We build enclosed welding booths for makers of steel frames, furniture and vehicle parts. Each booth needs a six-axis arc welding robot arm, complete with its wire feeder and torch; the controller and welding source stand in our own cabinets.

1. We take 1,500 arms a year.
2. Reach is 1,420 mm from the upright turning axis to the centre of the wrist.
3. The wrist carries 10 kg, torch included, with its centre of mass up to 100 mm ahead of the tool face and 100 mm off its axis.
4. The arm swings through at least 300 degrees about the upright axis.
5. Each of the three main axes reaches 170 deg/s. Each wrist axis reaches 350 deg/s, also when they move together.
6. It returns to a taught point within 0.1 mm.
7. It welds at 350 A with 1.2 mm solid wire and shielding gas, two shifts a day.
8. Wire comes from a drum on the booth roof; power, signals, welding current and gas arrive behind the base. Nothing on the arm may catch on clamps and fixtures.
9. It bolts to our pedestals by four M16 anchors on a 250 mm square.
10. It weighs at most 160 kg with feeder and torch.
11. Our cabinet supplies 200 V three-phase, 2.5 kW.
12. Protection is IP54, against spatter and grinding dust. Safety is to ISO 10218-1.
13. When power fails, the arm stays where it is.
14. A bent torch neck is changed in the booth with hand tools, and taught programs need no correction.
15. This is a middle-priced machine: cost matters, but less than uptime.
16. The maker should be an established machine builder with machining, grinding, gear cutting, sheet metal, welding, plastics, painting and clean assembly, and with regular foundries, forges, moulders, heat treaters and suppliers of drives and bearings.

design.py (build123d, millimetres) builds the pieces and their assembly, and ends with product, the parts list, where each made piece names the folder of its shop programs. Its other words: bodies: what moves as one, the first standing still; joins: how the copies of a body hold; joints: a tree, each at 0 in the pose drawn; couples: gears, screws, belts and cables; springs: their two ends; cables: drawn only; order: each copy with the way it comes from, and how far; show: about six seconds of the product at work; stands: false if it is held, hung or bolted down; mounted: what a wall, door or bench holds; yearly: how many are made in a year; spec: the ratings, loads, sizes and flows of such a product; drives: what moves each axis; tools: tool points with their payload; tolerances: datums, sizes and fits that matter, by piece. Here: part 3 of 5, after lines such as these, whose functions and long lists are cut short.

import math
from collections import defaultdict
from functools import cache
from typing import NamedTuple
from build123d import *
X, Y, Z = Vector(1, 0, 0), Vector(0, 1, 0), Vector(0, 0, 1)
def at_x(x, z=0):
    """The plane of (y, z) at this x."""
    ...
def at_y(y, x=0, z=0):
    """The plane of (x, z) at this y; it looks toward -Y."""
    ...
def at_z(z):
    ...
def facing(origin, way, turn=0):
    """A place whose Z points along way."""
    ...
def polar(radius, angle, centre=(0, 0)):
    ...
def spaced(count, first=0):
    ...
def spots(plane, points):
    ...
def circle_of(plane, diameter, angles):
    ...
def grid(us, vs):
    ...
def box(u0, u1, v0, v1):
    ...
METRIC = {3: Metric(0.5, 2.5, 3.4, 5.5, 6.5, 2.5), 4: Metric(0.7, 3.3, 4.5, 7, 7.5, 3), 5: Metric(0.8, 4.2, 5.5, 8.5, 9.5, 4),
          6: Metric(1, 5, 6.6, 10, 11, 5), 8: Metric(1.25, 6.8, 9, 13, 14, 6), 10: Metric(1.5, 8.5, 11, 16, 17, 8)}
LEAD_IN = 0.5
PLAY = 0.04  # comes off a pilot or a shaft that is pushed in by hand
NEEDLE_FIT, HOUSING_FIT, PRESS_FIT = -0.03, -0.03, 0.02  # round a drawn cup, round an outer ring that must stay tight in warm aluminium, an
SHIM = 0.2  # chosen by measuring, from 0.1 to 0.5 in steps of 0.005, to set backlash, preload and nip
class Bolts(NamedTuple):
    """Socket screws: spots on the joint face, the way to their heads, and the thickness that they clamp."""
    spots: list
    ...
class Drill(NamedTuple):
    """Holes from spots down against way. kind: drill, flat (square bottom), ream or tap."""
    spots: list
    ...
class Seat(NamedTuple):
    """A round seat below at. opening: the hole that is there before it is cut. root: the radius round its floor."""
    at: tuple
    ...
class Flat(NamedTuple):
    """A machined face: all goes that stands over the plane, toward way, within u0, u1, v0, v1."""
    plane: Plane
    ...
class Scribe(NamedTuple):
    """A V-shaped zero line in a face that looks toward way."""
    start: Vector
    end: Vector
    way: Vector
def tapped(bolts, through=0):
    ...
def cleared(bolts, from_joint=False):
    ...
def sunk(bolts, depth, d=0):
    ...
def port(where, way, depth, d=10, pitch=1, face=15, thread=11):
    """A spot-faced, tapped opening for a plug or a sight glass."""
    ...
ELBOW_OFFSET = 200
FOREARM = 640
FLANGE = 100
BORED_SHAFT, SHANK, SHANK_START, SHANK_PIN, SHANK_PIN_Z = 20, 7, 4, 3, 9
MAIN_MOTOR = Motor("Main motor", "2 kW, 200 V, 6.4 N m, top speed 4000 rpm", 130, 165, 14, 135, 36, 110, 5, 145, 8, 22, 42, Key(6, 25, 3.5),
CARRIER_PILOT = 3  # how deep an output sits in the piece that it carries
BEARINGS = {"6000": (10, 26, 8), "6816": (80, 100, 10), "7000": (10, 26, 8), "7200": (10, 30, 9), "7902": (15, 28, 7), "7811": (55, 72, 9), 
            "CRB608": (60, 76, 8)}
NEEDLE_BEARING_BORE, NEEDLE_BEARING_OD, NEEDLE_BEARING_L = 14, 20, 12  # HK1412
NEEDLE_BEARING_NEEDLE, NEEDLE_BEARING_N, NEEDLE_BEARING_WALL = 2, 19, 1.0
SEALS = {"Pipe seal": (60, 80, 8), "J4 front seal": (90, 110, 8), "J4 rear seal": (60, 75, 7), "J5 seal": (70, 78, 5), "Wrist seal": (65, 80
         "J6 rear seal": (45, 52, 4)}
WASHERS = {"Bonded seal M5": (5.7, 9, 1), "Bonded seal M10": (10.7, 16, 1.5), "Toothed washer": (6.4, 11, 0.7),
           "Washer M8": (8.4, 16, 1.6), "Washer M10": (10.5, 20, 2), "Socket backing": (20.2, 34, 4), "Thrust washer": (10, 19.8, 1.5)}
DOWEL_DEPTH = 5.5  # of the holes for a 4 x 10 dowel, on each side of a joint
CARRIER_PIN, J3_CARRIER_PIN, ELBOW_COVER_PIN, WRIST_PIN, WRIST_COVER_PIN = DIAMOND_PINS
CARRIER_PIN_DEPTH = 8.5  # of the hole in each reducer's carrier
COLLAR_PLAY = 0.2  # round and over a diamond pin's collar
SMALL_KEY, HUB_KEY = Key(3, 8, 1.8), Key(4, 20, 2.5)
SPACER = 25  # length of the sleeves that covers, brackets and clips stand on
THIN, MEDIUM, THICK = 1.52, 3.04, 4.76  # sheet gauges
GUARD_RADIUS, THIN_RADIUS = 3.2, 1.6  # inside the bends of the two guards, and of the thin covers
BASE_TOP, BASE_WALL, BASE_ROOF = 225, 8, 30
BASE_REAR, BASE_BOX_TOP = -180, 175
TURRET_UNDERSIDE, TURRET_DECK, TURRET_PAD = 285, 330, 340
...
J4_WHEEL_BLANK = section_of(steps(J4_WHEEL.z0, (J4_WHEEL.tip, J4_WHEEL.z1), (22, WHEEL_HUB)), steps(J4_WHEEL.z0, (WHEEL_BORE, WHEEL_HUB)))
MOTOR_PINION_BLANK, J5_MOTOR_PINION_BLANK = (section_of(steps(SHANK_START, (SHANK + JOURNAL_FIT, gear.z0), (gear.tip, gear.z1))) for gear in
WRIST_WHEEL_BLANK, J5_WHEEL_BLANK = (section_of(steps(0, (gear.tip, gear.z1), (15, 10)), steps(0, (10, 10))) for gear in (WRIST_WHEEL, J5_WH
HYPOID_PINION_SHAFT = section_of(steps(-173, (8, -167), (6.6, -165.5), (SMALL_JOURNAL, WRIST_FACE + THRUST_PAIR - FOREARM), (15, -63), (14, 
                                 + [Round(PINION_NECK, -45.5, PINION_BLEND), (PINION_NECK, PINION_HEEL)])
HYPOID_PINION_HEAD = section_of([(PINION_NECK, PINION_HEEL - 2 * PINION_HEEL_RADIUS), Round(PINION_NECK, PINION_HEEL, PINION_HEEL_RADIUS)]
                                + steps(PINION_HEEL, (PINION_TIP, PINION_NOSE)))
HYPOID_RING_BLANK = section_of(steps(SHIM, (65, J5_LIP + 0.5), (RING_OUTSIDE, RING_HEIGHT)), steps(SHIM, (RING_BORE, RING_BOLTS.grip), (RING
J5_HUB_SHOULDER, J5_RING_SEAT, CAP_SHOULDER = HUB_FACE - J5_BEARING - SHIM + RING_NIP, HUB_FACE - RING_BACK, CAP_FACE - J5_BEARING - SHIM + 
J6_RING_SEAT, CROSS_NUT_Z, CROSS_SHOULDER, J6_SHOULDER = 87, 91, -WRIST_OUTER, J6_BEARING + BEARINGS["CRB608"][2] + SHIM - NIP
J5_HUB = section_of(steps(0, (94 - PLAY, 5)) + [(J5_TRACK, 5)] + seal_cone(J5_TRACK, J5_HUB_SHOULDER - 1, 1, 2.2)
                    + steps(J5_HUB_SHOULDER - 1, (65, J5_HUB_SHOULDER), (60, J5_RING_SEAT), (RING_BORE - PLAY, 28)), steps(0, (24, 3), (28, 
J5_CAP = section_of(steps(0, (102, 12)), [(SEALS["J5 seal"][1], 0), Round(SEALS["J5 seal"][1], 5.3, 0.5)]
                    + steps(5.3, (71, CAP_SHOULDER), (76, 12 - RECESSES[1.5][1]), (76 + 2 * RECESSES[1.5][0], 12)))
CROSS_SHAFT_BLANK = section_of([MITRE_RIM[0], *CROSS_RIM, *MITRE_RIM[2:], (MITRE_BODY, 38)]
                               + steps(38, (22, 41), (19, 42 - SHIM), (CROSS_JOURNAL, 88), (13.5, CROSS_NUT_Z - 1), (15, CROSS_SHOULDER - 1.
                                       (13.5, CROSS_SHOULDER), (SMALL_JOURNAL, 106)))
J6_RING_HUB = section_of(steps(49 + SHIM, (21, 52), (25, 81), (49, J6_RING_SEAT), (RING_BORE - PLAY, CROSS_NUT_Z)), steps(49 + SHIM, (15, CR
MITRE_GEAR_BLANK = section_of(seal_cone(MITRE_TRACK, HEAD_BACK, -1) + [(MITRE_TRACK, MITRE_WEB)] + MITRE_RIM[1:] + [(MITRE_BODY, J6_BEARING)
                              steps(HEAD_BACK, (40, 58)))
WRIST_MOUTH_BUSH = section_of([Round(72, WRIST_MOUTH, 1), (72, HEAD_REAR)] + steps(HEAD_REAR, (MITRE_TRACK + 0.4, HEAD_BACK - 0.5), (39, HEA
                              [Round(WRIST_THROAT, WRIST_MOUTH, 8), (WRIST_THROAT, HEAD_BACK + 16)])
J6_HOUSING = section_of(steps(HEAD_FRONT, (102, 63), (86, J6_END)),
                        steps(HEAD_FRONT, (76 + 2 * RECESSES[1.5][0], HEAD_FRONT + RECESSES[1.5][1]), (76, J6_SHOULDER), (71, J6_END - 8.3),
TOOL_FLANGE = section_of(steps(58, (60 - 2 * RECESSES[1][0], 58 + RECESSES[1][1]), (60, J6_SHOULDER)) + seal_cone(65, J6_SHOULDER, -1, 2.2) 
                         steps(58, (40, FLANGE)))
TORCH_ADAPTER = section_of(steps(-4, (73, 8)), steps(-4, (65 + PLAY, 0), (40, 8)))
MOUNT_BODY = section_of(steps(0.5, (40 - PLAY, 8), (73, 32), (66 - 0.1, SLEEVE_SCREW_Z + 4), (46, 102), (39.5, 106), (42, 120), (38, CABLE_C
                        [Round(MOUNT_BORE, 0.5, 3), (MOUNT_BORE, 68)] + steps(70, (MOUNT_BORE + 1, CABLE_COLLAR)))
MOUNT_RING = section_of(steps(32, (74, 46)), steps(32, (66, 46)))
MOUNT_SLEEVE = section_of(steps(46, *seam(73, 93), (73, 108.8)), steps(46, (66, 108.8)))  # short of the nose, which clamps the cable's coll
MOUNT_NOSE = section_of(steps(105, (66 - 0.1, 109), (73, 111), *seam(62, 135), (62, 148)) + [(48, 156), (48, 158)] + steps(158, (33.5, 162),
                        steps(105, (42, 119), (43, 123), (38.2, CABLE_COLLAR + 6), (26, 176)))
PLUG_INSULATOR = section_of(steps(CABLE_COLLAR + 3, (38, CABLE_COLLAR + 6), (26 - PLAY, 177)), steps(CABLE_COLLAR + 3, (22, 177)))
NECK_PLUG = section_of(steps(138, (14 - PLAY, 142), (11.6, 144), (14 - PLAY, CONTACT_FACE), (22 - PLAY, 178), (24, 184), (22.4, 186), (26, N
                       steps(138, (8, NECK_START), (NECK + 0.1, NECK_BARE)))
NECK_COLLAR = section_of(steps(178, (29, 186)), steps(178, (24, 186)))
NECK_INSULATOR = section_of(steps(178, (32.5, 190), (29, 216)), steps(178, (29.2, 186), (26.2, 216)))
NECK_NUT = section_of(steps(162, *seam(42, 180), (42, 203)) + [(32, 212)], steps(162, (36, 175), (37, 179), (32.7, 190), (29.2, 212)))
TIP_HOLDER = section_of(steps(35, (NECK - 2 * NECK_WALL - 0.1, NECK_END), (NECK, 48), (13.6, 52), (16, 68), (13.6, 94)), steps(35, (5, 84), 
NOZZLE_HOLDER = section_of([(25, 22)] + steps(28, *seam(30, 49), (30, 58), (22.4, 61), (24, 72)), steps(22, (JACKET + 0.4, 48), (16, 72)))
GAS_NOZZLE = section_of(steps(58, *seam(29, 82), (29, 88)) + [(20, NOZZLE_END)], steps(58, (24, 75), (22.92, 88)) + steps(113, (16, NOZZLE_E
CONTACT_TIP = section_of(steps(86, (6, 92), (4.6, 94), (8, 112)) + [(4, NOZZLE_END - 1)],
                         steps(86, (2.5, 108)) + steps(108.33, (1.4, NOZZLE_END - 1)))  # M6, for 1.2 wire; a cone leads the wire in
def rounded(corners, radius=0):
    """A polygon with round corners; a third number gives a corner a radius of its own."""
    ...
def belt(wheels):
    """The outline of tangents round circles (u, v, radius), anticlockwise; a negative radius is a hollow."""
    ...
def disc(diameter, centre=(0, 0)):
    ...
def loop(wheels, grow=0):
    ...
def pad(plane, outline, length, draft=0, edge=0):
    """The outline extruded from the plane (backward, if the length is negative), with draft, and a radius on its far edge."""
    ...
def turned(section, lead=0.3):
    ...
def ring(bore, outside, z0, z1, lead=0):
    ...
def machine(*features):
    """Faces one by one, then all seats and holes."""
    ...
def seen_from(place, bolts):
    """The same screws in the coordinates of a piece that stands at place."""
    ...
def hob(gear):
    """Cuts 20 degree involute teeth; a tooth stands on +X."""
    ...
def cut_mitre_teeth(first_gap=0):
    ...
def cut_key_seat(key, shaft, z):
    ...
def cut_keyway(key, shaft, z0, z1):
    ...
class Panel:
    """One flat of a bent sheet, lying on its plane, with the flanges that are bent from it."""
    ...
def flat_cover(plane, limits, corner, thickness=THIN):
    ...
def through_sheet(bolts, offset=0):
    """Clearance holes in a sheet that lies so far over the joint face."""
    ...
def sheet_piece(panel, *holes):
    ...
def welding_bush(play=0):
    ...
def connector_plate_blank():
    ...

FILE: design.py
CONNECTOR_PLATE_TAPS = [tapped(seen_from(place.inverse(), bolts), THICK) for place, bolts in ((HARNESS_PLACE, HARNESS_BOLTS), (BATTERY_PLACE, BATTERY_BOLTS))]
CONNECTOR_PLATE_TAPS += [tapped(CABLE_BRACKET_BOLTS, THICK)]


def make_connector_plate():
    with BuildPart() as plate:
        add(connector_plate_blank())
        machine(*CONNECTOR_PLATE_TAPS)
    return plate.part


def cable_bracket_panel():
    """The welding lead passes between its two feet."""
    rear, front, top = BASE_REAR + SPACER + THICK + 5, BASE_CLIP_X + 14, HARNESS_Z + 16
    feet = [(spot.Z + 7, spot.Z - 7) for spot in CABLE_BRACKET_BOLTS.spots]
    web = Panel(at_y(CABLE_BRACKET_Y + THICK), [(rear, feet[0][1]), (front, feet[0][1], 3), (front, top, 3), (rear, top, 3)], THICK, 5)
    for high, low in feet:
        web.flange((rear, low), (rear, high), 90, 25.5, 6)
    return web


def cable_bracket_blank():
    return sheet_piece(cable_bracket_panel(), through_sheet(CABLE_BRACKET_BOLTS, SPACER))


CABLE_BRACKET_TAPS = [tapped(bolts, THICK) for bolts in BASE_CLIP_BOLTS]


def make_cable_bracket():
    with BuildPart() as bracket:
        add(cable_bracket_blank())
        machine(*CABLE_BRACKET_TAPS)
    return bracket.part


def cable_hood_panel():
    length, bend, ramp, tilt = HOOD_FRONT - HOOD_KNEE, GUARD_RADIUS + MEDIUM, 55, math.radians(HOOD_SLOPE)
    edge, width = HOOD_SIDE + bend, HOOD_WIDTH - 2
    top = Panel(at_z(HOOD_TOP - MEDIUM), box(HOOD_KNEE, HOOD_FRONT, edge, edge + HOOD_WIDTH), MEDIUM, GUARD_RADIUS)
    height = HOOD_TOP - TURRET_DECK - 2 * bend
    near, far, crown = HOOD_FRONT - ARCH_FRONT, HOOD_FRONT - ARCH_REAR, HOOD_TOP - bend - ARCH_TOP
    arch = [(near, height), (near, crown, ARCH_RADIUS), (far, crown, ARCH_RADIUS), (far, height)]
    side = top.flange((HOOD_FRONT, edge), (HOOD_KNEE, edge), -90,
                      [(0, 0), (0, height), *arch, (length + 35, height, 3), (length + 35, 48, 3), (length + 1, 0)])
    side.flange((0, height), (near, height), 90, 20)
    slope = top.flange((HOOD_KNEE, edge + 2), (HOOD_KNEE, edge + HOOD_WIDTH), -HOOD_SLOPE, ramp, 0)
    drop = height - ramp * math.sin(tilt)
    back = slope.flange((0, ramp), (width, ramp), HOOD_SLOPE - 90, drop, 0)
    back.flange((0, drop), (width, drop), 90, 20)
    return top


def make_cable_hood():
    return sheet_piece(cable_hood_panel(), through_sheet(HOOD_BOLTS))


def arm_cover_panel():
    return flat_cover(at_y(ARM_OUTSIDE), ARM_COVER, 6)


def make_arm_cover():
    return sheet_piece(arm_cover_panel(), through_sheet(ARM_COVER_BOLTS), through_sheet(ARM_CLAMP_BOLTS))


def motor_guard_panel():
    front = Panel(at_x(SHELF_FRONT), [(-30, -34, 4), (-4, -34), (97, -34), (97, 56), (82, 56), (82, 90, 4), (-30, 90, 4)], MEDIUM, GUARD_RADIUS)
    slope = front.flange((97, -34), (-4, -34), -45, 32, 0)
    slope.flange((0, 32), (101, 32), -45, 116)
    front.flange((97, 56), (97, -31), -90, [(0, 0), (87, 0), (87, 3), (105, 22, 3), (105, 33, 3), (-20, 33, 2), (-20, 17, 2), (0, 17)])  # the tab takes a cable tie
    return front


def make_motor_guard():
    return sheet_piece(motor_guard_panel(), through_sheet(GUARD_BOLTS))


def harness_bracket_panel():
    """Its tongue points along the harness."""
    right, left, low, high = HARNESS_BRACKET
    foot = Panel(at_x(SHELF_FRONT), [(right, low, 3), (left, low, 3), (left, high), (right, high)], MEDIUM, GUARD_RADIUS)
    ends = [HARNESS_TIE.from_local_coords((0, side * TIE_TAB / 2, -12)) for side in (-1, 1)]
    outer, inner = [(end.Y - right, end.X - SHELF_FRONT - MEDIUM - GUARD_RADIUS) for end in ends]
    width = left - right
    foot.flange((right, high), (left, high), 90,
                [(0, 0), (width, 0), (width, 10, 3), (sum(outer) - 10, 10), (*outer, 3), (*inner, 3), (sum(inner) - 2, 2, 3), (0, 2)])
    return foot


def make_harness_bracket():
    return sheet_piece(harness_bracket_panel(), through_sheet(HARNESS_BRACKET_BOLTS))


def motor_hood_panel():
    face = Panel(at_y(BOX_FACE + THIN), [(-150, 165), (-10, 165), (-10, 204), (-26, 214), (-26, 256), (-150, 256)])
    for a, b in [((-12, 165), (-70, 165)), ((-10, 182), (-10, 167)), ((-26, 254), (-26, 216))]:
        face.flange(a, b, 90, 22)
    face.flange((-150, 256), (-28, 256), 90, 14)
    return face


def make_motor_hood():
    return sheet_piece(motor_hood_panel(), through_sheet(MOTOR_HOOD_BOLTS, BOX_GRIP - THIN), HOOD_SPARE_HOLE, HOOD_SMALL_SPARE_HOLE)


def socket_box_panel():
    face = Panel(at_y(BOX_FACE + THIN), [(-64, 98, 3), (12, 98), (12, 157), (-64, 157)])
    face.flange((12, 155), (12, 124), 90, 22)
    face.flange((-64, 157), (-16, 157), 90, 22)
    return face


def make_socket_box():
    socket = Drill([TOOL_SOCKET], -Y, TOOL_SOCKET_BARREL + 0.6, THIN, "flat")
    return sheet_piece(socket_box_panel(), through_sheet(SOCKET_BOX_BOLTS, BOX_GRIP - THIN), socket, through_sheet(TOOL_SOCKET_BOLTS))


def feeder_bracket_panel():
    front = SHELF_REAR - THICK - 5
    deck = Panel(at_z(BRACKET_TOP - THICK), [(-285, -76, 10), (front, -76), (front, 86), (-285, 86, 10)], THICK, 5)
    deck.flange((front, 86), (front, -76), -90, 30, 6)
    return deck


def make_feeder_bracket():
    bushes = Drill([p - Z * INSULATOR for p in FEEDER_BOLTS.spots], Z, 9, THICK, "flat")
    return sheet_piece(feeder_bracket_panel(), through_sheet(BRACKET_BOLTS), bushes)


def feeder_insulator_panel():
    return flat_cover(at_z(BRACKET_TOP), (FEEDER_REAR, FEEDER_FRONT - 2, -76, 86), 6, INSULATOR)


def make_feeder_insulator():
    return sheet_piece(feeder_insulator_panel(), through_sheet(FEEDER_BOLTS))


def forearm_side_cover_panel():
    return flat_cover(at_y(FOREARM_OUTSIDE), SIDE_COVER, 8)


def make_forearm_side_cover():
    return sheet_piece(forearm_side_cover_panel(), through_sheet(SIDE_COVER_BOLTS))


def forearm_inner_cover_panel():
    return flat_cover(at_y(FOREARM_INSIDE + THIN), INNER_COVER, 6)


def make_forearm_inner_cover():
    return sheet_piece(forearm_inner_cover_panel(), through_sheet(INNER_COVER_BOLTS))


def bearing_retainer_panel():
    return flat_cover(at_x(WRIST_FACE - MEDIUM), (-94.5, -54, -43.5, 43.5), 14.5, MEDIUM)


def make_bearing_retainer():
    return sheet_piece(bearing_retainer_panel(), through_sheet(RETAINER_BOLTS), Drill(spots(at_x(WRIST_FACE), PINIONS_AT.values()), X, 24, MEDIUM, "flat"))


# ---------------------------------------------------------------- turned pieces and gears

def set_screw_hole(radius, z, d, wall, way=X):
    size = METRIC[d]
    return Drill([way * radius + Z * z], way, size.tap_drill, wall + 4 * size.pitch, "tap", thread=(d, size.pitch, wall + 2.5 * size.pitch))


def spring_pockets(way):
    """Half of each spring lies in each wheel. The square end of a pocket bears on it, the round end stands clear."""
    length, width, depth = SPRING_POCKET
    seat = (math.radians(SCISSOR_TURN) * SPRING_RADIUS - SPRING_FITTED) / 2
    planes = [Plane(Z * J4_GEAR.z1 - way * depth, Vector(polar(1, angle)), way) for angle in SPRING_ANGLES]
    return [Flat(plane, way, (SPRING_RADIUS - width / 2, SPRING_RADIUS + width / 2, seat, seat + reach), depth, corner)
            for reach, corner in ((length, 2), (4.5, 1)) for plane in planes]


J5_HUB_PLACE = facing((0, HUB_FACE, 0), -Y)
J5_CAP_PLACE = facing((FOREARM, CAP_FACE, 0), -Y)
ALONG_X = facing((0, 0, 0), X)
TORCH_BOLTS = seen_from(Pos(0, 0, FLANGE), TOOL_BOLTS)
J1_PINION_CUTS = [set_screw_hole(20, 26, 6, 7)]
MOTOR_PINION_CUTS = [Drill([Vector(SHANK / 2 + 0.1, 0, SHANK_PIN_Z)], X, SHANK_PIN, SHANK + 0.2, "ream")]
J4_SHAFT_CUTS = [Drill(seen_from(ALONG_X, FOREARM_BOLTS).spots, Z, METRIC[5].clearance, FOREARM_BOLTS.grip + 0.1),
                 Drill([Vector(*FOREARM_DOWEL, J4_SHAFT_END)], Z, 4, DOWEL_DEPTH, "ream"),
                 *spring_pockets(Z), Drill([Vector(*SETTING_PIN, J4_GEAR.z1)], Z, 4, J4_GEAR.z1 - J4_GEAR.z0 + 0.5)]
J4_NUT_CUTS = [set_screw_hole(J4_NUT_HEAD / 2, J4_NUT_SCREW, 4, (J4_NUT_HEAD - J4_THREAD) / 2 + 0.5, -X),
               Drill([Vector(J4_NUT_HEAD / 2, 0, J4_NUT_SCREW)], X, 4, 3.5)]  # for a pin spanner
SCISSOR_CUTS = [*spring_pockets(-Z), Drill([Vector(*SETTING_PIN, SCISSOR_GEAR.z0)], -Z, 4, SCISSOR_GEAR.z1 - SCISSOR_GEAR.z0 + 0.5)]
J5_HUB_CUTS = [tapped(seen_from(J5_HUB_PLACE, HEAD_BOLTS), 5),
               collar_seat(WRIST_PIN, spots(at_z(0), HEAD_DOWELS), -Z), Drill(spots(at_z(0), HEAD_DOWELS), -Z, 4, DOWEL_DEPTH, "ream"),
               tapped(seen_from(Pos(0, 0, RING_BACK - HUB_FACE), RING_BOLTS)), Drill(spots(at_z(J5_RING_SEAT), [RING_DOWEL]), Z, 4, DOWEL_DEPTH, "ream")]
J5_CAP_CUTS = [sunk(seen_from(J5_CAP_PLACE, CAP_BOLTS), 5), cleared(seen_from(J5_CAP_PLACE, CAP_BOLTS)), Scribe(*spots(at_z(0), J5_MARK), -Z)]
J6_RING_HUB_CUTS = [tapped(seen_from(Pos(0, 0, -J6_RING_SEAT), J6_RING_BOLTS), 6), Drill(spots(at_z(J6_RING_SEAT), [J6_RING_DOWEL]), Z, 4, 6.5, "ream")]
J6_HOUSING_CUTS = [sunk(seen_from(ALONG_X, J6_BOLTS), 25), cleared(seen_from(ALONG_X, J6_BOLTS)),
                   Flat(at_z(HEAD_FRONT + 6.5), -Z, (HEAD_FACE - 22, HEAD_FACE, -40, 40), 7, 10), Scribe(*spots(at_z(J6_END), J6_MARK), Z)]
WRIST_MOUTH_CUTS = [Flat(at_z(HEAD_BACK), -Z, (-WRIST_MOUTH_FLAT - 22, -WRIST_MOUTH_FLAT, -42, 42), HEAD_BACK - WRIST_MOUTH, 10),
                    sunk(seen_from(ALONG_X, WRIST_MOUTH_BOLTS), 3.5), cleared(seen_from(ALONG_X, WRIST_MOUTH_BOLTS))]
J6_PORT = port([(*polar(43, 60), 71.5)], Vector(polar(1, 60)), 12, thread=10)[1]  # lets the air out as the wrist is filled
TOOL_FLANGE_CUTS = [sunk(FLANGE_BOLTS, 9), cleared(FLANGE_BOLTS), tapped(TOOL_BOLTS), Drill(TOOL_DOWEL, Z, 4, 7, "ream"),
                    Scribe(*spots(at_z(FLANGE), FLANGE_MARK), Z), collar_seat(WRIST_PIN, FLANGE_DOWELS, -Z), Drill(FLANGE_DOWELS, -Z, 4, DOWEL_DEPTH, "ream")]
MITRE_GEAR_CUTS = [tapped(FLANGE_BOLTS), Drill(FLANGE_DOWELS, Z, 4, DOWEL_DEPTH, "ream")]
MOUNT_DOWEL = [p + Z * (8 - FLANGE) for p in TOOL_DOWEL]  # the flange's dowel goes through the adapter into the mount
TORCH_ADAPTER_CUTS = [cleared(TORCH_BOLTS._replace(grip=8)), Drill(MOUNT_DOWEL, Z, 4, 9, "ream"), Scribe(*spots(at_z(8), FLANGE_MARK), Z)]
MOUNT_BODY_CUTS = [sunk(TORCH_BOLTS, 30), cleared(TORCH_BOLTS, True), Drill(MOUNT_DOWEL, -Z, 4, 7, "ream"),
                   Drill([MOUNT_CAP], Y, 18, 0, "flat", 3), Drill([MOUNT_CAP], Y, SPARE_HOLE, 5, "flat"),  # the seat for an inching button is capped
                   Flat(at_z(CABLE_COLLAR - 3), Z, (-4, 4, -26, 26), corner=3.5)]  # the slot keys the cable
MOUNT_SLEEVE_CUTS = [set_screw_hole(37, SLEEVE_SCREW_Z, 4, 4, Y)]
MOUNT_NOSE_CUTS = [Flat(at_x(27), X, (-7, 24, 112, 130), 5, 3.5), set_screw_hole(31, NOSE_SCREW_Z, 6, 11.5),
                   Drill([Vector(31, 0, 141)], X, 4, 4, "flat")]  # for a pin spanner
NECK_NUT_CUTS = [Drill([Vector(21, 0, 196)], X, 4, 4, "flat")]  # for a pin spanner
NECK_PLUG_CUTS = [Flat(at_z(CONTACT_FACE + 6), -Z, (*sorted((flat, flat + math.copysign(9, flat))), -14, 14), 6.5, 3.5) for flat in KEY_FLATS]
CONTACT_TIP_CUTS = [Flat(at_x(3.5 * side), X * side, (-7, 7, 103, 111), corner=2.6) for side in (1, -1)]  # for a 7 mm spanner
CENTRE_GEAR_TOOLING = Drill(circle_of(at_z(CENTRE_GEAR.z1), 142, spaced(3, 30)), Z, 8, CENTRE_GEAR.z1 + 1)
CENTRE_GEAR_CUTS = [sunk(CENTRE_GEAR_BOLTS, 6), cleared(CENTRE_GEAR_BOLTS)]


def turned_piece(section, *features):
    with BuildPart() as piece:
        add(turned(section))
        if features:
            machine(*features)
    return piece.part


def make_cable_pipe():
    return turned_piece(CABLE_PIPE)


def make_pipe_liner():
    return turned_piece(PIPE_LINER)


def stop_stud(collar):
    with BuildPart() as stud:
        add(turned(stop_section(collar)))
        add(pad(at_z(collar + STOP_POST_LENGTH), hexagon(STOP_KEY + 0.1), 2 - STOP_KEY), mode=Mode.SUBTRACT)
    return stud.part


def make_stop_block():
    return stop_stud(STOP_COLLAR)


def make_elbow_stop_block():
    return stop_stud(ELBOW_STOP_COLLAR)


def make_stop_buffer():
    return ring(STOP_BUFFER_BORE, STOP_BUFFER, 0, STOP_BUFFER_LENGTH)


def make_centre_gear():
    with BuildPart() as gear:
        add(turned(CENTRE_GEAR_BLANK))
        machine(*CENTRE_GEAR_CUTS, CENTRE_GEAR_TOOLING)
        hob(CENTRE_GEAR)
    return gear.part


def make_j1_pinion():
    with BuildPart() as pinion:
        add(turned(J1_PINION_BLANK))
        cut_keyway(MAIN_MOTOR.key, MAIN_MOTOR.shaft, 0, 35)
        machine(*J1_PINION_CUTS)
        hob(J1_PINION)
    return pinion.part


def make_j4_gear_shaft():
    with BuildPart() as shaft:
        add(turned(J4_SHAFT_BLANK))
        machine(*J4_SHAFT_CUTS)
        hob(J4_GEAR)
    return shaft.part


def make_j4_sleeve():
    return turned_piece(J4_SLEEVE)


def make_j4_nut():
    return turned_piece(J4_NUT, *J4_NUT_CUTS)


def make_j4_mouth_bush():
    return turned_piece(J4_MOUTH_BUSH)

def make_j4_scissor_gear():
    with BuildPart() as gear:
        add(turned(SCISSOR_BLANK))
        machine(*SCISSOR_CUTS)
        hob(SCISSOR_GEAR)
    return gear.part


def make_scissor_spring():
    return ring(SPRING_OUTER - 2 * SPRING_WIRE, SPRING_OUTER, 0, SPRING_FITTED)


def make_j4_countershaft():
    with BuildPart() as shaft:
        add(turned(COUNTERSHAFT_BLANK))
        cut_key_seat(HUB_KEY, WHEEL_BORE, COUNTER_KEY_Z)
        hob(J4_PINION)
    return shaft.part


def keyed_wheel(blank, gear, key=SMALL_KEY, bore=10, length=10):
    with BuildPart() as wheel:
        add(turned(blank))
        cut_keyway(key, bore, 0, length)
        hob(gear)
    return wheel.part


def make_j4_wheel():
    return keyed_wheel(J4_WHEEL_BLANK, J4_WHEEL, HUB_KEY, WHEEL_BORE, WHEEL_HUB)


def make_wrist_wheel():
    return keyed_wheel(WRIST_WHEEL_BLANK, WRIST_WHEEL)


def make_j5_wheel():
    return keyed_wheel(J5_WHEEL_BLANK, J5_WHEEL)


def small_pinion(blank, gear):
    with BuildPart() as pinion:
        add(turned(blank))
        machine(*MOTOR_PINION_CUTS)
        hob(gear)
    return pinion.part


def make_motor_pinion():
    return small_pinion(MOTOR_PINION_BLANK, MOTOR_PINION)


def make_j5_motor_pinion():
    return small_pinion(J5_MOTOR_PINION_BLANK, J5_MOTOR_PINION)


def make_hypoid_pinion():
    lead = PINION_STARTS * HYPOID_PITCH
    flank = [(d / 2, HYPOID_PITCH / 4 + (d - PINION_PITCH_D) / 2 * math.tan(math.radians(HYPOID_FLANK))) for d in (PINION_ROOT, PINION_TIP + 0.4)]
    with BuildPart() as groove:
        with BuildLine():
            Helix(lead, lead, PINION_PITCH_D / 2)
        with BuildSketch(Plane.XZ):
            Polygon(*flank, *[(r, -z) for r, z in flank[::-1]], align=None)
        sweep(is_frenet=True)
    with BuildPart() as pinion:
        add(Rot(0, 0, 45) * turned(HYPOID_PINION_HEAD))
        for turn in range(math.floor(PINION_HEEL / HYPOID_PITCH) - PINION_STARTS, math.ceil(PINION_NOSE / HYPOID_PITCH)):
            add(Pos(0, 0, (turn + 0.5) * HYPOID_PITCH) * groove.part, mode=Mode.SUBTRACT)
        add(Rot(0, 0, 45) * turned(HYPOID_PINION_SHAFT))
        cut_key_seat(SMALL_KEY, 10, PINION_KEY_Z)
    return pinion.part


def ring_flank(z, side, radius):
    """A point on a flank of the ring. Each level of the pinion works as a rack, and touches where its normal meets the pitch point."""
    screw, rolling = (teeth * HYPOID_PITCH / math.tau for teeth in (PINION_STARTS, RING_TEETH))
    slope, below = side * math.tan(math.radians(HYPOID_FLANK)), RING_HEIGHT - RING_ADDENDUM + PINION_PITCH_D / 2 - z
    aside = -side
    for halving in range(24):
        r = math.hypot(below, aside)
        contact = Vector((HYPOID_OFFSET - rolling - aside) / (screw * below / r ** 2 - slope * aside / r), aside - HYPOID_OFFSET)
        aside += side * math.copysign(0.5 ** halving, radius - contact.length)
    at_rest = screw * math.atan2(aside, below) + side * (HYPOID_PITCH / 4 + HYPOID_PLAY / 2) - slope * (r - PINION_PITCH_D / 2)
    return (contact + Z * z).rotate(Axis.Z, math.degrees((at_rest - contact.X) / rolling))


def make_hypoid_ring():
    radii = [RING_INSIDE / 2 - 0.5 + k * (RING_OUTSIDE - RING_INSIDE + 2) / 10 for k in range(6)]
    levels = []
    for z in (RING_HEIGHT - RING_ADDENDUM - RING_DEDENDUM, RING_HEIGHT - RING_ADDENDUM, RING_HEIGHT + 0.3):
        left, right = ([ring_flank(z, side, radius) for radius in radii] for side in (-1, 1))
        with BuildLine() as outline:
            Spline(*left)
            Spline(*right)
            for k in (0, -1):
                Line(left[k], right[k])
        levels.append(outline.wire())
    gap = Solid.make_loft(levels)
    with BuildPart() as wheel:
        add(turned(HYPOID_RING_BLANK))
        machine(cleared(RING_BOLTS), Drill(RING_BOLTS.spots, -Z, METRIC[4].counterbore, RING_BOLTS.grip - J6_RING_BOLTS.grip, "flat"))
        with BuildSketch():
            with Locations(RING_DOWEL):
                SlotOverall(*RING_SLOT, rotation=90)
        extrude(amount=RING_BOLTS.grip, mode=Mode.SUBTRACT)
        add([Rot(0, 0, angle) * gap for angle in spaced(RING_TEETH)], mode=Mode.SUBTRACT)
    return wheel.part


def make_cross_shaft():
    with BuildPart() as shaft:
        add(turned(CROSS_SHAFT_BLANK))
        cut_key_seat(HUB_KEY, 15, CROSS_KEY_Z)
        cut_mitre_teeth()
    return shaft.part


def make_mitre_gear():
    with BuildPart() as gear:
        add(turned(MITRE_GEAR_BLANK))
        d, z = MITRE_RIM[0]
        add(turned([(d, z), (d - 6, z - 3), (d + 6, z - 3)], 0), mode=Mode.SUBTRACT)  # the teeth run out into a groove
        machine(*MITRE_GEAR_CUTS)
        cut_mitre_teeth(180 / MITRE_TEETH)
    return gear.part


def make_j5_hub():
    return turned_piece(J5_HUB, *J5_HUB_CUTS)


def make_j5_bearing_cap():
    return turned_piece(J5_CAP, *J5_CAP_CUTS)


def make_j6_ring_hub():
    with BuildPart() as hub:
        add(turned(J6_RING_HUB))
        cut_keyway(HUB_KEY, 15, 49, 91)
        machine(*J6_RING_HUB_CUTS)
    return hub.part


def make_j6_housing():
    return turned_piece(J6_HOUSING, *J6_HOUSING_CUTS, J6_PORT)


def make_wrist_mouth_bush():
    return turned_piece(WRIST_MOUTH_BUSH, *WRIST_MOUTH_CUTS)


def make_tool_flange():
    return turned_piece(TOOL_FLANGE, *TOOL_FLANGE_CUTS)


# ---------------------------------------------------------------- torch

def make_torch_adapter():
    return turned_piece(TORCH_ADAPTER, *TORCH_ADAPTER_CUTS)


def make_mount_body():
    """It insulates the torch from the flange."""
    return turned_piece(MOUNT_BODY, *MOUNT_BODY_CUTS)


def make_mount_ring():
    return turned_piece(MOUNT_RING)


def make_mount_sleeve():
    return turned_piece(MOUNT_SLEEVE, *MOUNT_SLEEVE_CUTS)


def make_mount_nose():
    return turned_piece(MOUNT_NOSE, *MOUNT_NOSE_CUTS)


def make_neck_plug():
    return turned_piece(NECK_PLUG, *NECK_PLUG_CUTS)


def make_neck_collar():
    return turned_piece(NECK_COLLAR)


def make_plug_insulator():
    return turned_piece(PLUG_INSULATOR)


def make_neck_insulator():
    """The nut presses the plug onto the cable's contact face through it."""
    return turned_piece(NECK_INSULATOR)


def make_neck_nut():
    return turned_piece(NECK_NUT, *NECK_NUT_CUTS)


def bent_tube(outside, wall, start, past_knee=NECK_END):
    end = polar(past_knee, NECK_ANGLE, (NECK_KNEE, 0))
    with BuildPart() as neck:
        with BuildLine():
            FilletPolyline((0, 0, start), (0, 0, NECK_KNEE), (end[1], 0, end[0]), radius=NECK_RADIUS)
        with BuildSketch(at_z(start)):
            Circle(outside / 2)
            Circle(outside / 2 - wall, mode=Mode.SUBTRACT)
        sweep()
    return neck.part


def make_torch_neck():
    return bent_tube(NECK, NECK_WALL, NECK_START)


def make_neck_sleeve():
    return bent_tube(NECK + 2 * NECK_SLEEVE, NECK_SLEEVE, NECK_BARE)


def make_neck_jacket():
    return bent_tube(JACKET, JACKET_WALL, NECK_BARE + JACKET_GAP, NECK_END - JACKET_GAP)


def make_torch_cable_end():
    """Two lugs key it to the mount, and its fork keys the neck to it."""
    left, right, top = KEY_FLATS[1] - KEY_PLAY, KEY_FLATS[0] + KEY_PLAY, CONTACT_FACE + 5
    fork = [(left, CONTACT_FACE), (right, CONTACT_FACE), (right, top - LEAD_IN), (right + LEAD_IN, top), (left - LEAD_IN, top), (left, top - LEAD_IN)]
    with BuildPart() as end:
        add(turned(section_of(steps(CABLE_END, (CABLE_BARREL, CABLE_COLLAR), (34, CABLE_COLLAR + 3), (22 - PLAY, top)), steps(CABLE_END, (8, 136), (14, top)))))
        add(pad(at_y(12), rounded(fork), 24), mode=Mode.SUBTRACT)
        with Locations(*[(0, side * 14, CABLE_COLLAR) for side in (-1, 1)]):
            Box(8 - 2 * KEY_PLAY, 5, 5.4)
    return end.part


def make_torch_cable_pin():
    return turned(section_of(steps(-POWER_PIN_LENGTH, (POWER_PIN - PLAY, 0), (CABLE_BARREL, CABLE_COLLAR - CABLE_END)), steps(-POWER_PIN_LENGTH, (5, CABLE_COLLAR - CABLE_END))), 1)


GAS_HOLES = [Drill([Vector(0, 0, 35)], -Z, 7, 45), Drill([Vector(7, 0, 78)], X, 4, 15)]  # round the liner, and out into the nozzle


def make_tip_holder():
    return turned_piece(TIP_HOLDER, *GAS_HOLES)


def make_nozzle_holder():
    return turned_piece(NOZZLE_HOLDER)


def make_gas_nozzle():
    return turned_piece(GAS_NOZZLE)


def make_contact_tip():
    return turned_piece(CONTACT_TIP, *CONTACT_TIP_CUTS)


# ---------------------------------------------------------------- bought: standard parts

def hexagon(across_flats):
    return rounded([polar(across_flats / math.sqrt(3), angle) for angle in spaced(6)])


def with_socket(section, top, key, depth):
    with BuildPart() as piece:
        add(turned(section_of(section)))
        add(pad(at_z(top), hexagon(key), -depth), mode=Mode.SUBTRACT)
    return piece.part


def make_screw(d, length):
    return with_socket(steps(-length, (d, 0), (METRIC[d].head, d)), d, METRIC[d].key, 0.55 * d)


def make_set_screw(d, length):
    return with_socket(steps(-length, (d, 0)), 0, d / 2, 0.4 * d)


def make_nut(d, across_flats, height):
    with BuildPart() as nut:
        extrude(hexagon(across_flats), height)
        Hole(d / 2)
    return nut.part


def make_shaft_nut():
    """KM2, DIN 981"""
    with BuildPart() as nut:
        add(turned(section_of([(21, 0)] + steps(1, (25, 5)), steps(0, (15, 5)))))
        with PolarLocations(25 / 2, 4):
            Box(4, 4, 10, mode=Mode.SUBTRACT)
    return nut.part


def make_dowel(d, length):
    return ring(0, d, 0, length, d / 10)


def make_diamond_pin(pin):
    """The head bears on two lands, toward +X and -X, and is relieved between them."""
    land, waist = pin.d / 4, 0.8 * pin.d
    side = [(pin.d / 2, -land / 2), (pin.d / 2, land / 2), (0, waist / 2)]
    outside = steps(-pin.shank, (pin.d + PRESS_FIT, -pin.seat), (pin.d + pin.seat - COLLAR_PLAY, -COLLAR_PLAY), (pin.d - PLAY, pin.length - pin.shank))
    with BuildPart() as piece:
        add(turned(section_of(outside), pin.d / 10))
        add(pad(at_z(-COLLAR_PLAY), disc(2 * pin.d) - rounded(side + [(-x, -y) for x, y in side]), pin.length), mode=Mode.SUBTRACT)
    return piece.part


def make_key(key):
    with BuildPart() as piece:
        with BuildSketch():
            SlotOverall(key.length, key.width)
        extrude(amount=key.width)
    return piece.part


def make_o_ring(bore, cord):
    return Torus((bore + cord) / 2, cord / 2)


def make_laid_o_ring(groove):
    """A round O-ring, in the shape that its groove gives it."""
    path = loop(groove.wheels).wire()
    with BuildPart() as cord:
        with BuildSketch(Plane(path @ 0, z_dir=path % 0)):
            Circle(groove.cord / 2)
        sweep(path=path)
    return cord.part


def make_washer(name):
    bore, outside, thickness = WASHERS[name]
    return ring(bore, outside, 0, thickness)


def make_shim(bore, outside):
    return ring(bore + 0.1, outside - 0.2, 0, SHIM)


def raceway(size, gap=0):
    bore, outside, width = BEARINGS[size]
    return [(bore + depth * (outside - bore) + gap, share * width) for depth, share in ((0.32, 0.3), (0.24, 0.4), (0.24, 0.6), (0.32, 0.7))]


def make_inner_ring(size):
    bore, _, width = BEARINGS[size]
    race = raceway(size)
    return turned(section_of([(race[0][0], 0), *race, (race[0][0], width)], steps(0, (bore, width))))


def make_outer_ring(size):
    """With its rolling elements, cage and shields."""
    bore, outside, width = BEARINGS[size]
    race, shoulder = raceway(size, 0.1), outside - 0.32 * (outside - bore)
    inside = steps(0, (shoulder, 0.4)) + [(race[0][0], 0.4), *race, (race[0][0], width - 0.4)] + steps(width - 0.4, (shoulder, width))
    return turned(section_of(steps(0, (outside, width)), inside))


def make_needle_bearing_cup():
    with BuildPart() as cup:
        Cylinder(NEEDLE_BEARING_OD / 2, NEEDLE_BEARING_L)
        fillet(cup.edges().filter_by(GeomType.CIRCLE), 0.8 * NEEDLE_BEARING_WALL)  # drawn and rolled over
        Cylinder(NEEDLE_BEARING_OD / 2 - NEEDLE_BEARING_WALL, NEEDLE_BEARING_L - 2 * NEEDLE_BEARING_WALL, mode=Mode.SUBTRACT)
        Cylinder(NEEDLE_BEARING_BORE / 2 + 0.2 * NEEDLE_BEARING_NEEDLE, NEEDLE_BEARING_L, mode=Mode.SUBTRACT)  # the lips keep the cage in
    return Pos(0, 0, NEEDLE_BEARING_L / 2) * cup.part


def make_needle_bearing_needles():
    middle, room = (NEEDLE_BEARING_BORE + NEEDLE_BEARING_NEEDLE) / 2, NEEDLE_BEARING_L - 2 * NEEDLE_BEARING_WALL
    with BuildPart() as needles:
        Cylinder(middle + 0.25 * NEEDLE_BEARING_NEEDLE, room - 0.2)  # the cage
        Cylinder(middle - 0.2 * NEEDLE_BEARING_NEEDLE, room, mode=Mode.SUBTRACT)
        with PolarLocations(middle, NEEDLE_BEARING_N):
            Cylinder(NEEDLE_BEARING_NEEDLE / 2 - 0.01, room - 0.4 * NEEDLE_BEARING_NEEDLE - 0.6)
    return Pos(0, 0, NEEDLE_BEARING_L / 2) * needles.part


def make_shaft_seal(name):
    bore, outside, width = SEALS[name]
    rim, lip = outside - 0.26 * (outside - bore), min(1, (outside - bore) / 15)
    return turned([(bore + 3.5 * lip, 0), (outside - lip, 0), (outside, 0.8 * lip), (outside, width - 0.8 * lip), (outside - lip, width), (rim, width), (rim, 0.28 * width),
                   (bore + 5.5 * lip, 0.28 * width), (bore + 5.5 * lip, 0.95 * width), (bore + 3.5 * lip, 0.95 * width), (bore, 0.72 * width), (bore + 3.3 * lip, 0.28 * width)], 0)


def sight_star():
    """The reflector shows between the four lugs that the key drives."""
    return disc(20) - [disc(7, polar(9.5, angle)) for angle in spaced(4, 45)]


def make_sight_glass():
    with BuildPart() as glass:
        add(turned(section_of(steps(-7, (16, 0), (26, 4)))))
        add(pad(at_z(4), sight_star(), -2), mode=Mode.SUBTRACT)
    return glass.part


def make_sight_window():
    with BuildPart() as window:
        add(pad(at_z(2), sight_star(), 1))
        add(pad(at_z(3), disc(5), 0.5))
    return window.part


def make_eye_bolt():
    with BuildPart() as bolt:
        add(turned(section_of(steps(-17, (10, 0), (25, 5)) + [(16, 8)])))
        with Locations((0, 0, 22.5)):
            Torus(17.5, 4.9, rotation=(90, 0, 0))
    return bolt.part


# ---------------------------------------------------------------- bought: servo motors, their inside

def motor_sizes(motor):
    """Bore of the housing, rotor diameter, bearing diameter, and where stator and brake end."""
    return round(0.8 * motor.square), round(0.46 * motor.square), round(2.3 * motor.shaft), round(0.64 * motor.body), round(0.88 * motor.body)


def motor_sockets(motor):
    """Mouths of the power and the encoder socket, and the way they look."""
    if motor.socket:
        return [Vector(motor.square / 2 + motor.socket, 0, 0.72 * motor.body), Vector(0.44 * motor.square + motor.socket, 0, motor.body + 0.45 * motor.cap)], X
    return [Vector(0, side * 9, motor.body + motor.cap + 4) for side in (-1, 1)], Z


def motor_section(motor):
    """A square whose corners are bevelled to pass the screws."""
    a = motor.square / 2
    b = (motor.circle - METRIC[motor.screw].counterbore - 1) / math.sqrt(2) - a
    return rounded([(a, -b), (a, b), (b, a), (-b, a), (-a, b), (-a, -b), (-b, -a), (b, -a)], a / 15)


def make_motor_housing(motor):
    bore, _, bearing, _, brake_end = motor_sizes(motor)
    with BuildPart() as housing:
        with BuildSketch():
            Rectangle(motor.square, motor.square)
            Circle(motor.corners / 2, mode=Mode.INTERSECT)
            with PolarLocations(motor.circle / 2, 4, 45):
                Circle(METRIC[motor.screw].clearance / 2, mode=Mode.SUBTRACT)
        extrude(amount=motor.flange)
        add(pad(at_z(motor.flange), motor_section(motor), motor.body - motor.flange))
        add(ring(0, motor.pilot - PLAY, -motor.pilot_length, 1, 0.3))
        if motor.socket:
            add(facing(motor_sockets(motor)[0][0], X) * turned(section_of(steps(-motor.socket - 1, (1.3 * motor.socket, -motor.socket / 2), (motor.socket, 0)))))
        add(turned(section_of(steps(-motor.pilot_length, (motor.shaft + 0.2, 2), (bearing, motor.flange), (bore, brake_end), (bearing, motor.body))), 0),
            mode=Mode.SUBTRACT)
    return housing.part


def make_motor_stator(motor):
    bore, rotor, _, stator_end, _ = motor_sizes(motor)
    start, overhang = motor.flange + 2, motor.body / 12
    return turned(section_of(steps(start, (0.9 * bore, start + overhang), (bore, stator_end - overhang), (0.9 * bore, stator_end)), steps(start, (rotor + 1, stator_end))))


def make_motor_brake(motor):
    bore, _, _, stator_end, brake_end = motor_sizes(motor)
    return turned(section_of(steps(stator_end + 3, (0.9 * bore, stator_end + 6), (0.7 * bore, stator_end + 8), (0.9 * bore, brake_end)),
                             steps(stator_end + 3, (motor.shaft + 0.4, brake_end))))


def make_motor_bearing(motor):
    return ring(motor.shaft + 0.06, motor_sizes(motor)[2], 0, motor.flange - 2, 0.3)


def make_motor_rotor(motor):
    _, rotor, _, stator_end, _ = motor_sizes(motor)
    with BuildPart() as shaft:
        add(turned(section_of(steps(-motor.shaft_length, (motor.shaft, motor.flange + 8), (rotor, stator_end - 6), (motor.shaft, motor.body + 4),
                                    (rotor, motor.body + 5)))))
        if motor.key:
            cut_key_seat(motor.key, motor.shaft, motor_key_z(motor))
            machine(tapped(shaft_screw(motor)))
        else:
            machine(Seat(Z * -motor.shaft_length, -Z, SHANK, motor.shaft_length - SHANK_START, lead=0.3),
                    Drill([Vector(motor.shaft / 2, 0, -SHANK_PIN_Z)], X, SHANK_PIN, motor.shaft + 1, above=1))
    return shaft.part


def motor_key_z(motor):
    return motor.key.length / 2 + 4 - motor.shaft_length


def shaft_screw(motor):
    """It draws an input gear onto the shaft's end."""
    d, length, grip = (6, 30, 19) if motor is MAIN_MOTOR else (5, 25, 17)
    return Bolts([Z * -motor.shaft_length], -Z, d, length, grip)


def make_encoder_board(motor):
    with BuildPart() as board:
        add(ring(0, 0.6 * motor.square, motor.body + 8, motor.body + 9.6))
        with Locations((0.16 * motor.square, 0, motor.body + 7)):
            Box(6, 8, 2)
    return board.part


def make_encoder_cap(motor):
    mouths, way = motor_sockets(motor)
    with BuildPart() as cap:
        add(pad(at_z(motor.body), motor_section(motor), 0.3 * motor.cap))
        add(pad(at_z(motor.body), disc(0.88 * motor.square), motor.cap, 6, motor.cap / 3))
        for spot in spaced(4, 22.5):
            add(pad(at_z(motor.body), disc(0.05 * motor.square, polar(0.475 * motor.square, spot)), 0.42 * motor.cap))
        for mouth in mouths[1:] if motor.socket else mouths:
            add(facing(mouth, way) * ring(0, 0.5 * motor.cap, -motor.socket - 5, 0, 0.3))
        add(ring(0, 0.6 * motor.square, motor.body, motor.body + motor.cap - 3), mode=Mode.SUBTRACT)
    return cap.part


# ---------------------------------------------------------------- bought: cycloidal reducers, their inside

def cycloid_disc(outside, bore, crank_circle, crank, post, width):
    with BuildPart() as plate:
        with BuildSketch():
            Circle(outside / 2)
            Circle(bore / 2, mode=Mode.SUBTRACT)
            for first, d in ((0, crank), (60, post)):
                with PolarLocations(crank_circle / 2, 3, first):
                    Circle(d / 2, mode=Mode.SUBTRACT)
        extrude(amount=width)
    return plate.part


def carrier_of(section, gap, crank_circle, crank, post, crank_span):
    """Two flanges, joined by three posts through the discs."""
    with BuildPart() as carrier:
        add(turned(section))
        add(ring(0, 300, *gap), mode=Mode.SUBTRACT)
        add([Pos(*polar(crank_circle / 2, angle)) * ring(0, post, *gap) for angle in spaced(3, 60)])
        add([Pos(*polar(crank_circle / 2, angle)) * ring(0, crank, *crank_span) for angle in spaced(3)], mode=Mode.SUBTRACT)
    return carrier.part


def reducer_sizes(reducer):
    """Bore of the case, cranks' circle, crank, post, input gear, and the width of the two discs."""
    return reducer.body - 12, round(0.57 * reducer.output), round(0.16 * reducer.output), round(0.22 * reducer.output), round(0.2 * reducer.output), reducer.flange


def make_reducer_case(reducer, bolts):
    bore = reducer_sizes(reducer)[0]
    top, groove = reducer.height - CARRIER_PILOT - 2, -reducer.spigot / 2
    outside = steps(-reducer.spigot, (reducer.body - PLAY, groove - 1.4), (reducer.body - 3.2, groove + 1.4), (reducer.body - PLAY, 0),
                    (reducer.rim, reducer.flange), (reducer.body, top))
    with BuildPart() as case:
        add(turned(section_of(outside, steps(-reducer.spigot, (bore, top - 7), (reducer.output + 0.2, top)))))
        machine(cleared(bolts)._replace(kind="flat"))
    return case.part


def make_reducer_carrier(reducer, place, bolts, dowel):
    _, circle, crank, post, sun, discs = reducer_sizes(reducer)
    section = section_of(steps(-8, (reducer.output - PLAY, reducer.height)), steps(-8, (sun, reducer.height)))
    with BuildPart() as carrier:
        add(carrier_of(section, (0, discs), circle, crank, post, (-8, discs + 5)))
        machine(tapped(seen_from(place, bolts)), seen_from(place, dowel)._replace(way=Z, depth=CARRIER_PIN_DEPTH))
    return carrier.part


def make_reducer_disc(reducer):
    bore, circle, crank, post, sun, discs = reducer_sizes(reducer)
    return cycloid_disc(bore - 1, sun + 2, circle, crank + 6, post + 4, discs / 2 - 1)


def make_reducer_crank(reducer):
    _, circle, crank, _, sun, discs = reducer_sizes(reducer)
    return turned(section_of(steps(-reducer.spigot, (circle - sun - 1, -9), (crank, 0.5), (crank + 6, discs - 0.5), (crank, discs + 5))))


def make_reducer_bearing(reducer):
    return ring(reducer.output + PLAY, reducer_sizes(reducer)[0], 0, 8, 0.3)


def make_input_gear(reducer, motor):
    screw = shaft_screw(motor)
    end = -motor.shaft_length - screw.grip
    with BuildPart() as gear:
        add(turned(section_of(steps(end, (reducer_sizes(reducer)[4], -motor.shaft_length - 3), (motor.shaft + 12, -motor.pilot_length - 1)),
                              steps(end, (METRIC[screw.d].clearance, -motor.shaft_length), (motor.shaft, -motor.pilot_length - 1)))))
        cut_keyway(motor.key, motor.shaft, -motor.shaft_length, 0)
    return gear.part


J1_CRANK_CIRCLE, J1_DISCS = 122, (BASE_TOP + 16, BASE_TOP + 38)


def make_j1_reducer_case():
    top = TURRET_UNDERSIDE + 4
    with BuildPart() as case:
        add(turned(section_of(steps(BASE_TOP + 2, (J1_CASE - 8, BASE_TOP + 26), (J1_CASE, TURRET_UNDERSIDE), (J1_CASE_PILOT - PLAY, top)),
                              steps(BASE_TOP + 2, (J1_CARRIER + 0.2, BASE_TOP + 6), (184, top)))))
        machine(tapped(J1_CASE_BOLTS))
    return case.part

def make_j1_reducer_carrier():
    top = TURRET_UNDERSIDE - 4
    section = section_of(steps(J1_SEAT, (J1_CARRIER - PLAY, top)), steps(J1_SEAT, (62, J1_DISCS[0]), (82, top)))
    with BuildPart() as carrier:
        add(carrier_of(section, J1_DISCS, J1_CRANK_CIRCLE, 16, 26, (BASE_TOP + 6, top)))
        add([Pos(p.X, p.Y) * ring(0, 17, *J1_DISCS) for p in J1_CARRIER_BOLTS.spots])
        machine(sunk(J1_CARRIER_BOLTS, 12), cleared(J1_CARRIER_BOLTS), J1_DOWEL._replace(way=-Z, depth=CARRIER_PIN_DEPTH),
                Drill([J1_DRAIN], -Z, J1_DRAIN_BORE, J1_DISCS[0] - J1_SEAT, "flat"))
    return carrier.part


def make_j1_reducer_disc():
    with BuildPart() as plate:
        add(cycloid_disc(183, 84, J1_CRANK_CIRCLE, 22, 30, 10))
        add([Pos(p.X, p.Y) * ring(0, 23, 0, 10) for p in J1_CARRIER_BOLTS.spots], mode=Mode.SUBTRACT)
    return plate.part


def make_j1_reducer_crank():
    return turned(section_of(steps(BASE_TOP + 6, (16, J1_DISCS[0] + 0.5), (22, J1_DISCS[1] - 0.5), (16, TURRET_UNDERSIDE - 2), (40, TURRET_UNDERSIDE + 5))))


def make_j1_reducer_main_bearing():
    return ring(J1_CARRIER + PLAY, 184, 0, 10, 0.3)


def make_j1_reducer_input():
    start, top = J1_DISCS[1] + 2, J1_GEAR_Z + 2
    with BuildPart() as sleeve:
        add(turned(section_of(steps(start, (81.9, TURRET_UNDERSIDE - 4), (81, top - 8), (J1_SLEEVE - PLAY, top)), steps(start, (66, top)))))
        machine(tapped(seen_from(Pos(0, 0, -J1_GEAR_Z), CENTRE_GEAR_BOLTS), 8))
    return sleeve.part


# ---------------------------------------------------------------- bought: wire feeder

FEED_ROLLERS = grid((-168, -212), (ELBOW_OFFSET - 20.6, ELBOW_OFFSET + 20.6))
FEED_PLATE, FEEDER_CROWN = FEEDER_SPLIT - 10, FEEDER_TOP + 24
FEED_MOTOR_PLACE = facing((-238, FEEDER_SPLIT, ELBOW_OFFSET), Y)
FEED_MOTOR_BOLTS = Bolts(circle_of(Plane(FEED_MOTOR_PLACE), 32, (90, 270)), -Y, 4, 16, FEEDER_SPLIT - FEED_PLATE)
ROLLER_AXLES = Bolts(spots(at_y(FEED_PLATE), FEED_ROLLERS), -Y, 8, 8, 0)
GAS_VALVE_STUD = Bolts([Vector(-160, 70, FEEDER_FLOOR + 16)], Z, 8, 8, 0)
FEEDER_HOOD_BOLTS = Bolts(spots(at_y(FEEDER_RIGHT + 2), grid((-268, -196), [FEEDER_FLOOR + 8])), -Y, 4, 10, 2)
CONTROL_BOX_BOLTS = Bolts(spots(at_z(FEEDER_FLOOR + 16), grid((-262, -212), [100])), -Z, 4, 25, 16)
CHASSIS_TAPS = (FEEDER_BOLTS, ROLLER_AXLES, GAS_VALVE_STUD, FEEDER_HOOD_BOLTS)
KEYPAD_SLOPE = [(-322, 140), (-292, FEEDER_TOP - 8)]
TORCH_SOCKET, WIRE_INLET = Vector(FEEDER_FRONT + 4, 0, ELBOW_OFFSET), Vector(FEEDER_REAR - 16, 0, ELBOW_OFFSET)
POWER_BLOCK = 28  # the brass socket for the torch cable's pin
POWER_PIN_SCREW = set_screw_hole(POWER_BLOCK / 2, -12, 6, 6, -X)
# The feeder runs on 42 V and its case floats: no earth core or screen touches it. The speed sensor's lead enters hood and control box through grommets.
FEEDER_LEAD, FEEDER_LEAD_HOLE = 8, 12
HOOD_LEAD_HOLE = Drill([Vector(-150, -80, FEEDER_CROWN)], Z, FEEDER_LEAD_HOLE, 2, "flat")
BOX_LEAD_HOLE = Drill([Vector(-196, 105, ELBOW_OFFSET)], X, FEEDER_LEAD_HOLE, 2, "flat")
FEEDER_SOCKETS = {"welding": (Vector(-303, 14, 72), -Y, 26), "control": (Vector(-303, 70, 20), -Z, 26), "gas": (Vector(-303, 108, 34), -Z, 14)}


def make_feeder_chassis():
    with BuildPart() as chassis:
        add(pad(at_z(FEEDER_FLOOR), rounded(box(FEEDER_REAR + 3, FEEDER_FRONT - 2, FEEDER_RIGHT + 2, FEEDER_LEFT - 20), 4), 16))
        add(pad(at_y(FEEDER_SPLIT), rounded(box(FEEDER_REAR + 6, FEEDER_FRONT - 2, FEEDER_FLOOR + 8, FEEDER_TOP - 14)), FEEDER_SPLIT - FEED_PLATE))
        for mouth, way, d, length in ((TORCH_SOCKET, X, 34, 24), (WIRE_INLET, -X, 20, 52)):
            add(facing(mouth, -way) * ring(2, d, 0, length, 0.5))
        add(pad(at_z(FEEDER_FLOOR), rounded(box(-318, FEEDER_REAR + 8, 36, FEEDER_LEFT - 4), 4), 4))
        add(pad(at_z(FEEDER_FLOOR), rounded(box(-318, -288, 36, FEEDER_LEFT - 4), 4), -50, edge=2))  # terminal block
        for mouth, way, d in FEEDER_SOCKETS.values():
            add(facing(mouth, -way) * turned(section_of([(0.7 * d, 0)] + steps(10, (d, 36)))))
        machine(*map(tapped, CHASSIS_TAPS), cleared(FEED_MOTOR_BOLTS), cleared(CONTROL_BOX_BOLTS),
                Seat(TORCH_SOCKET, X, POWER_BLOCK, POWER_PIN_LENGTH + 2, lead=0), Drill([TORCH_SOCKET + X * POWER_PIN_SCREW.spots[0].Z], -Y, 7, 0, "flat", 18))
    return chassis.part


def make_feeder_power_block():
    return turned_piece(section_of(steps(-POWER_PIN_LENGTH - 2, (POWER_BLOCK, 0)), steps(-POWER_PIN_LENGTH - 2, (2, -POWER_PIN_LENGTH - 0.5), (POWER_PIN, 0))), POWER_PIN_SCREW)


def make_feeder_hood():
    side = [(FEEDER_REAR - 8, FEEDER_FLOOR), (FEEDER_FRONT, FEEDER_FLOOR), (FEEDER_FRONT, FEEDER_CROWN, 8), (FEEDER_REAR + 16, FEEDER_CROWN, 8),
            (FEEDER_REAR - 6, FEEDER_TOP + 4, 8)]
    with BuildPart() as hood:
        add(pad(at_y(FEEDER_SPLIT), rounded(side), FEEDER_SPLIT - FEEDER_RIGHT))
        offset(amount=-2, openings=[hood.faces().sort_by(Axis.Z)[0], hood.faces().sort_by(Axis.Y)[-1]])
        cheek = [(FEEDER_FRONT - 60, FEEDER_FLOOR + 1), (-84, 82, 6), (-52, 140, 6), (-52, 228, 6), (FEEDER_FRONT - 10, FEEDER_CROWN - 4)]
        add(pad(at_y(FEEDER_RIGHT + 2), rounded(cheek), 2))
        add(pad(at_x(WIRE_INLET.X, ELBOW_OFFSET), rounded(box(-19, 40, -19, 19), 12), TORCH_SOCKET.X - WIRE_INLET.X), mode=Mode.SUBTRACT)
        machine(through_sheet(FEEDER_HOOD_BOLTS), HOOD_LEAD_HOLE)
    return hood.part


def make_feeder_control_box():
    side = [(KEYPAD_SLOPE[0][0] + 4, FEEDER_FLOOR + 4, 4), (FEEDER_REAR + 3, FEEDER_FLOOR + 4), (FEEDER_REAR + 3, FEEDER_FLOOR + 16), (-196, FEEDER_FLOOR + 16),
            (-196, KEYPAD_SLOPE[1][1], 6), (*KEYPAD_SLOPE[1], 6), (*KEYPAD_SLOPE[0], 6)]
    with BuildPart() as case:
        add(pad(at_y(FEEDER_LEFT), rounded(side), FEEDER_LEFT - FEEDER_SPLIT - 6))
        add(pad(at_y(FEEDER_LEFT - 2), rounded(box(-290, -198, FEEDER_FLOOR + 24, FEEDER_TOP - 12), 4), FEEDER_LEFT - FEEDER_SPLIT), mode=Mode.SUBTRACT)
        machine(tapped(CONTROL_BOX_BOLTS), BOX_LEAD_HOLE)
    return case.part


def keypad_place():
    (x0, z0), (x1, z1) = KEYPAD_SLOPE
    return Plane(((x0 + x1) / 2, (FEEDER_LEFT + FEEDER_SPLIT + 6) / 2, (z0 + z1) / 2), Y, (z0 - z1, 0, x1 - x0)).location


def make_feeder_keypad():
    with BuildPart() as keypad:
        extrude(rounded(box(-44, 44, -46, 46), 6), 1.5)
        with GridLocations(28, 26, 3, 2):
            Cylinder(7, 4, align=(Align.CENTER, Align.CENTER, Align.MIN))
    return keypad.part


def make_feed_motor():
    return turned_piece(section_of(steps(0, (44, 10), (64, 40), (58, 104))), tapped(seen_from(FEED_MOTOR_PLACE, FEED_MOTOR_BOLTS)))


def make_feed_roller():
    return turned(section_of(steps(-8, (8, 0), (16, 2), (40, 14), (14, 19))))


def make_gas_valve():
    with BuildPart() as valve:
        extrude(rounded(box(-20, 20, -11, 11), 3), 16)
        add(turned(section_of(steps(-8, (8, 0), (20, 38))), 0.5))
    return valve.part


# ---------------------------------------------------------------- bought: harness fittings

def make_tool_socket():
    """Its flange lies behind the panel; the mouth has a key."""
    place, bore = facing(TOOL_SOCKET, Y), TOOL_SOCKET_BARREL - 5
    ears = [(p.X, p.Z, 4) for p in TOOL_SOCKET_BOLTS.spots]
    middle = (TOOL_SOCKET.X, TOOL_SOCKET.Z, TOOL_SOCKET_BARREL / 2 + 2)
    with BuildPart() as socket:
        add(place * turned(section_of(steps(-10, (20, 0), (TOOL_SOCKET_BARREL, 34)), steps(-10, (0, 24), (bore, 34)))))
        add(place * pad(at_z(24), rounded(box(bore / 2 - 1.5, bore / 2 + 0.5, -1, 1)), 9))
        add(pad(at_y(BOX_FACE), belt([ears[0], middle, ears[1], middle]), 4))
        machine(tapped(TOOL_SOCKET_BOLTS))
    return socket.part


def make_welding_socket():
    """The live core; its mouth has a key."""
    with BuildPart() as socket:
        add(turned(section_of(steps(-WELDING_SHANK, (SOCKET_THREAD, 4), (24, 27)), steps(-WELDING_SHANK, (0, 7), (13, 27)))))
        add(pad(at_z(22), rounded(box(4.5, 7, -2, 2)), 4))
    return socket.part


def make_welding_socket_shell():
    """It is moulded round the core, and keeps it off the plate."""
    with BuildPart() as shell:
        add(turned(section_of(steps(0, (35, 3), (31, 30)))))
        add(pad(at_z(0), welding_bush(), 0.2 - THICK))
        add(turned(section_of(steps(-THICK, (SOCKET_THREAD, 4), (24, 30))), 0), mode=Mode.SUBTRACT)
    return shell.part
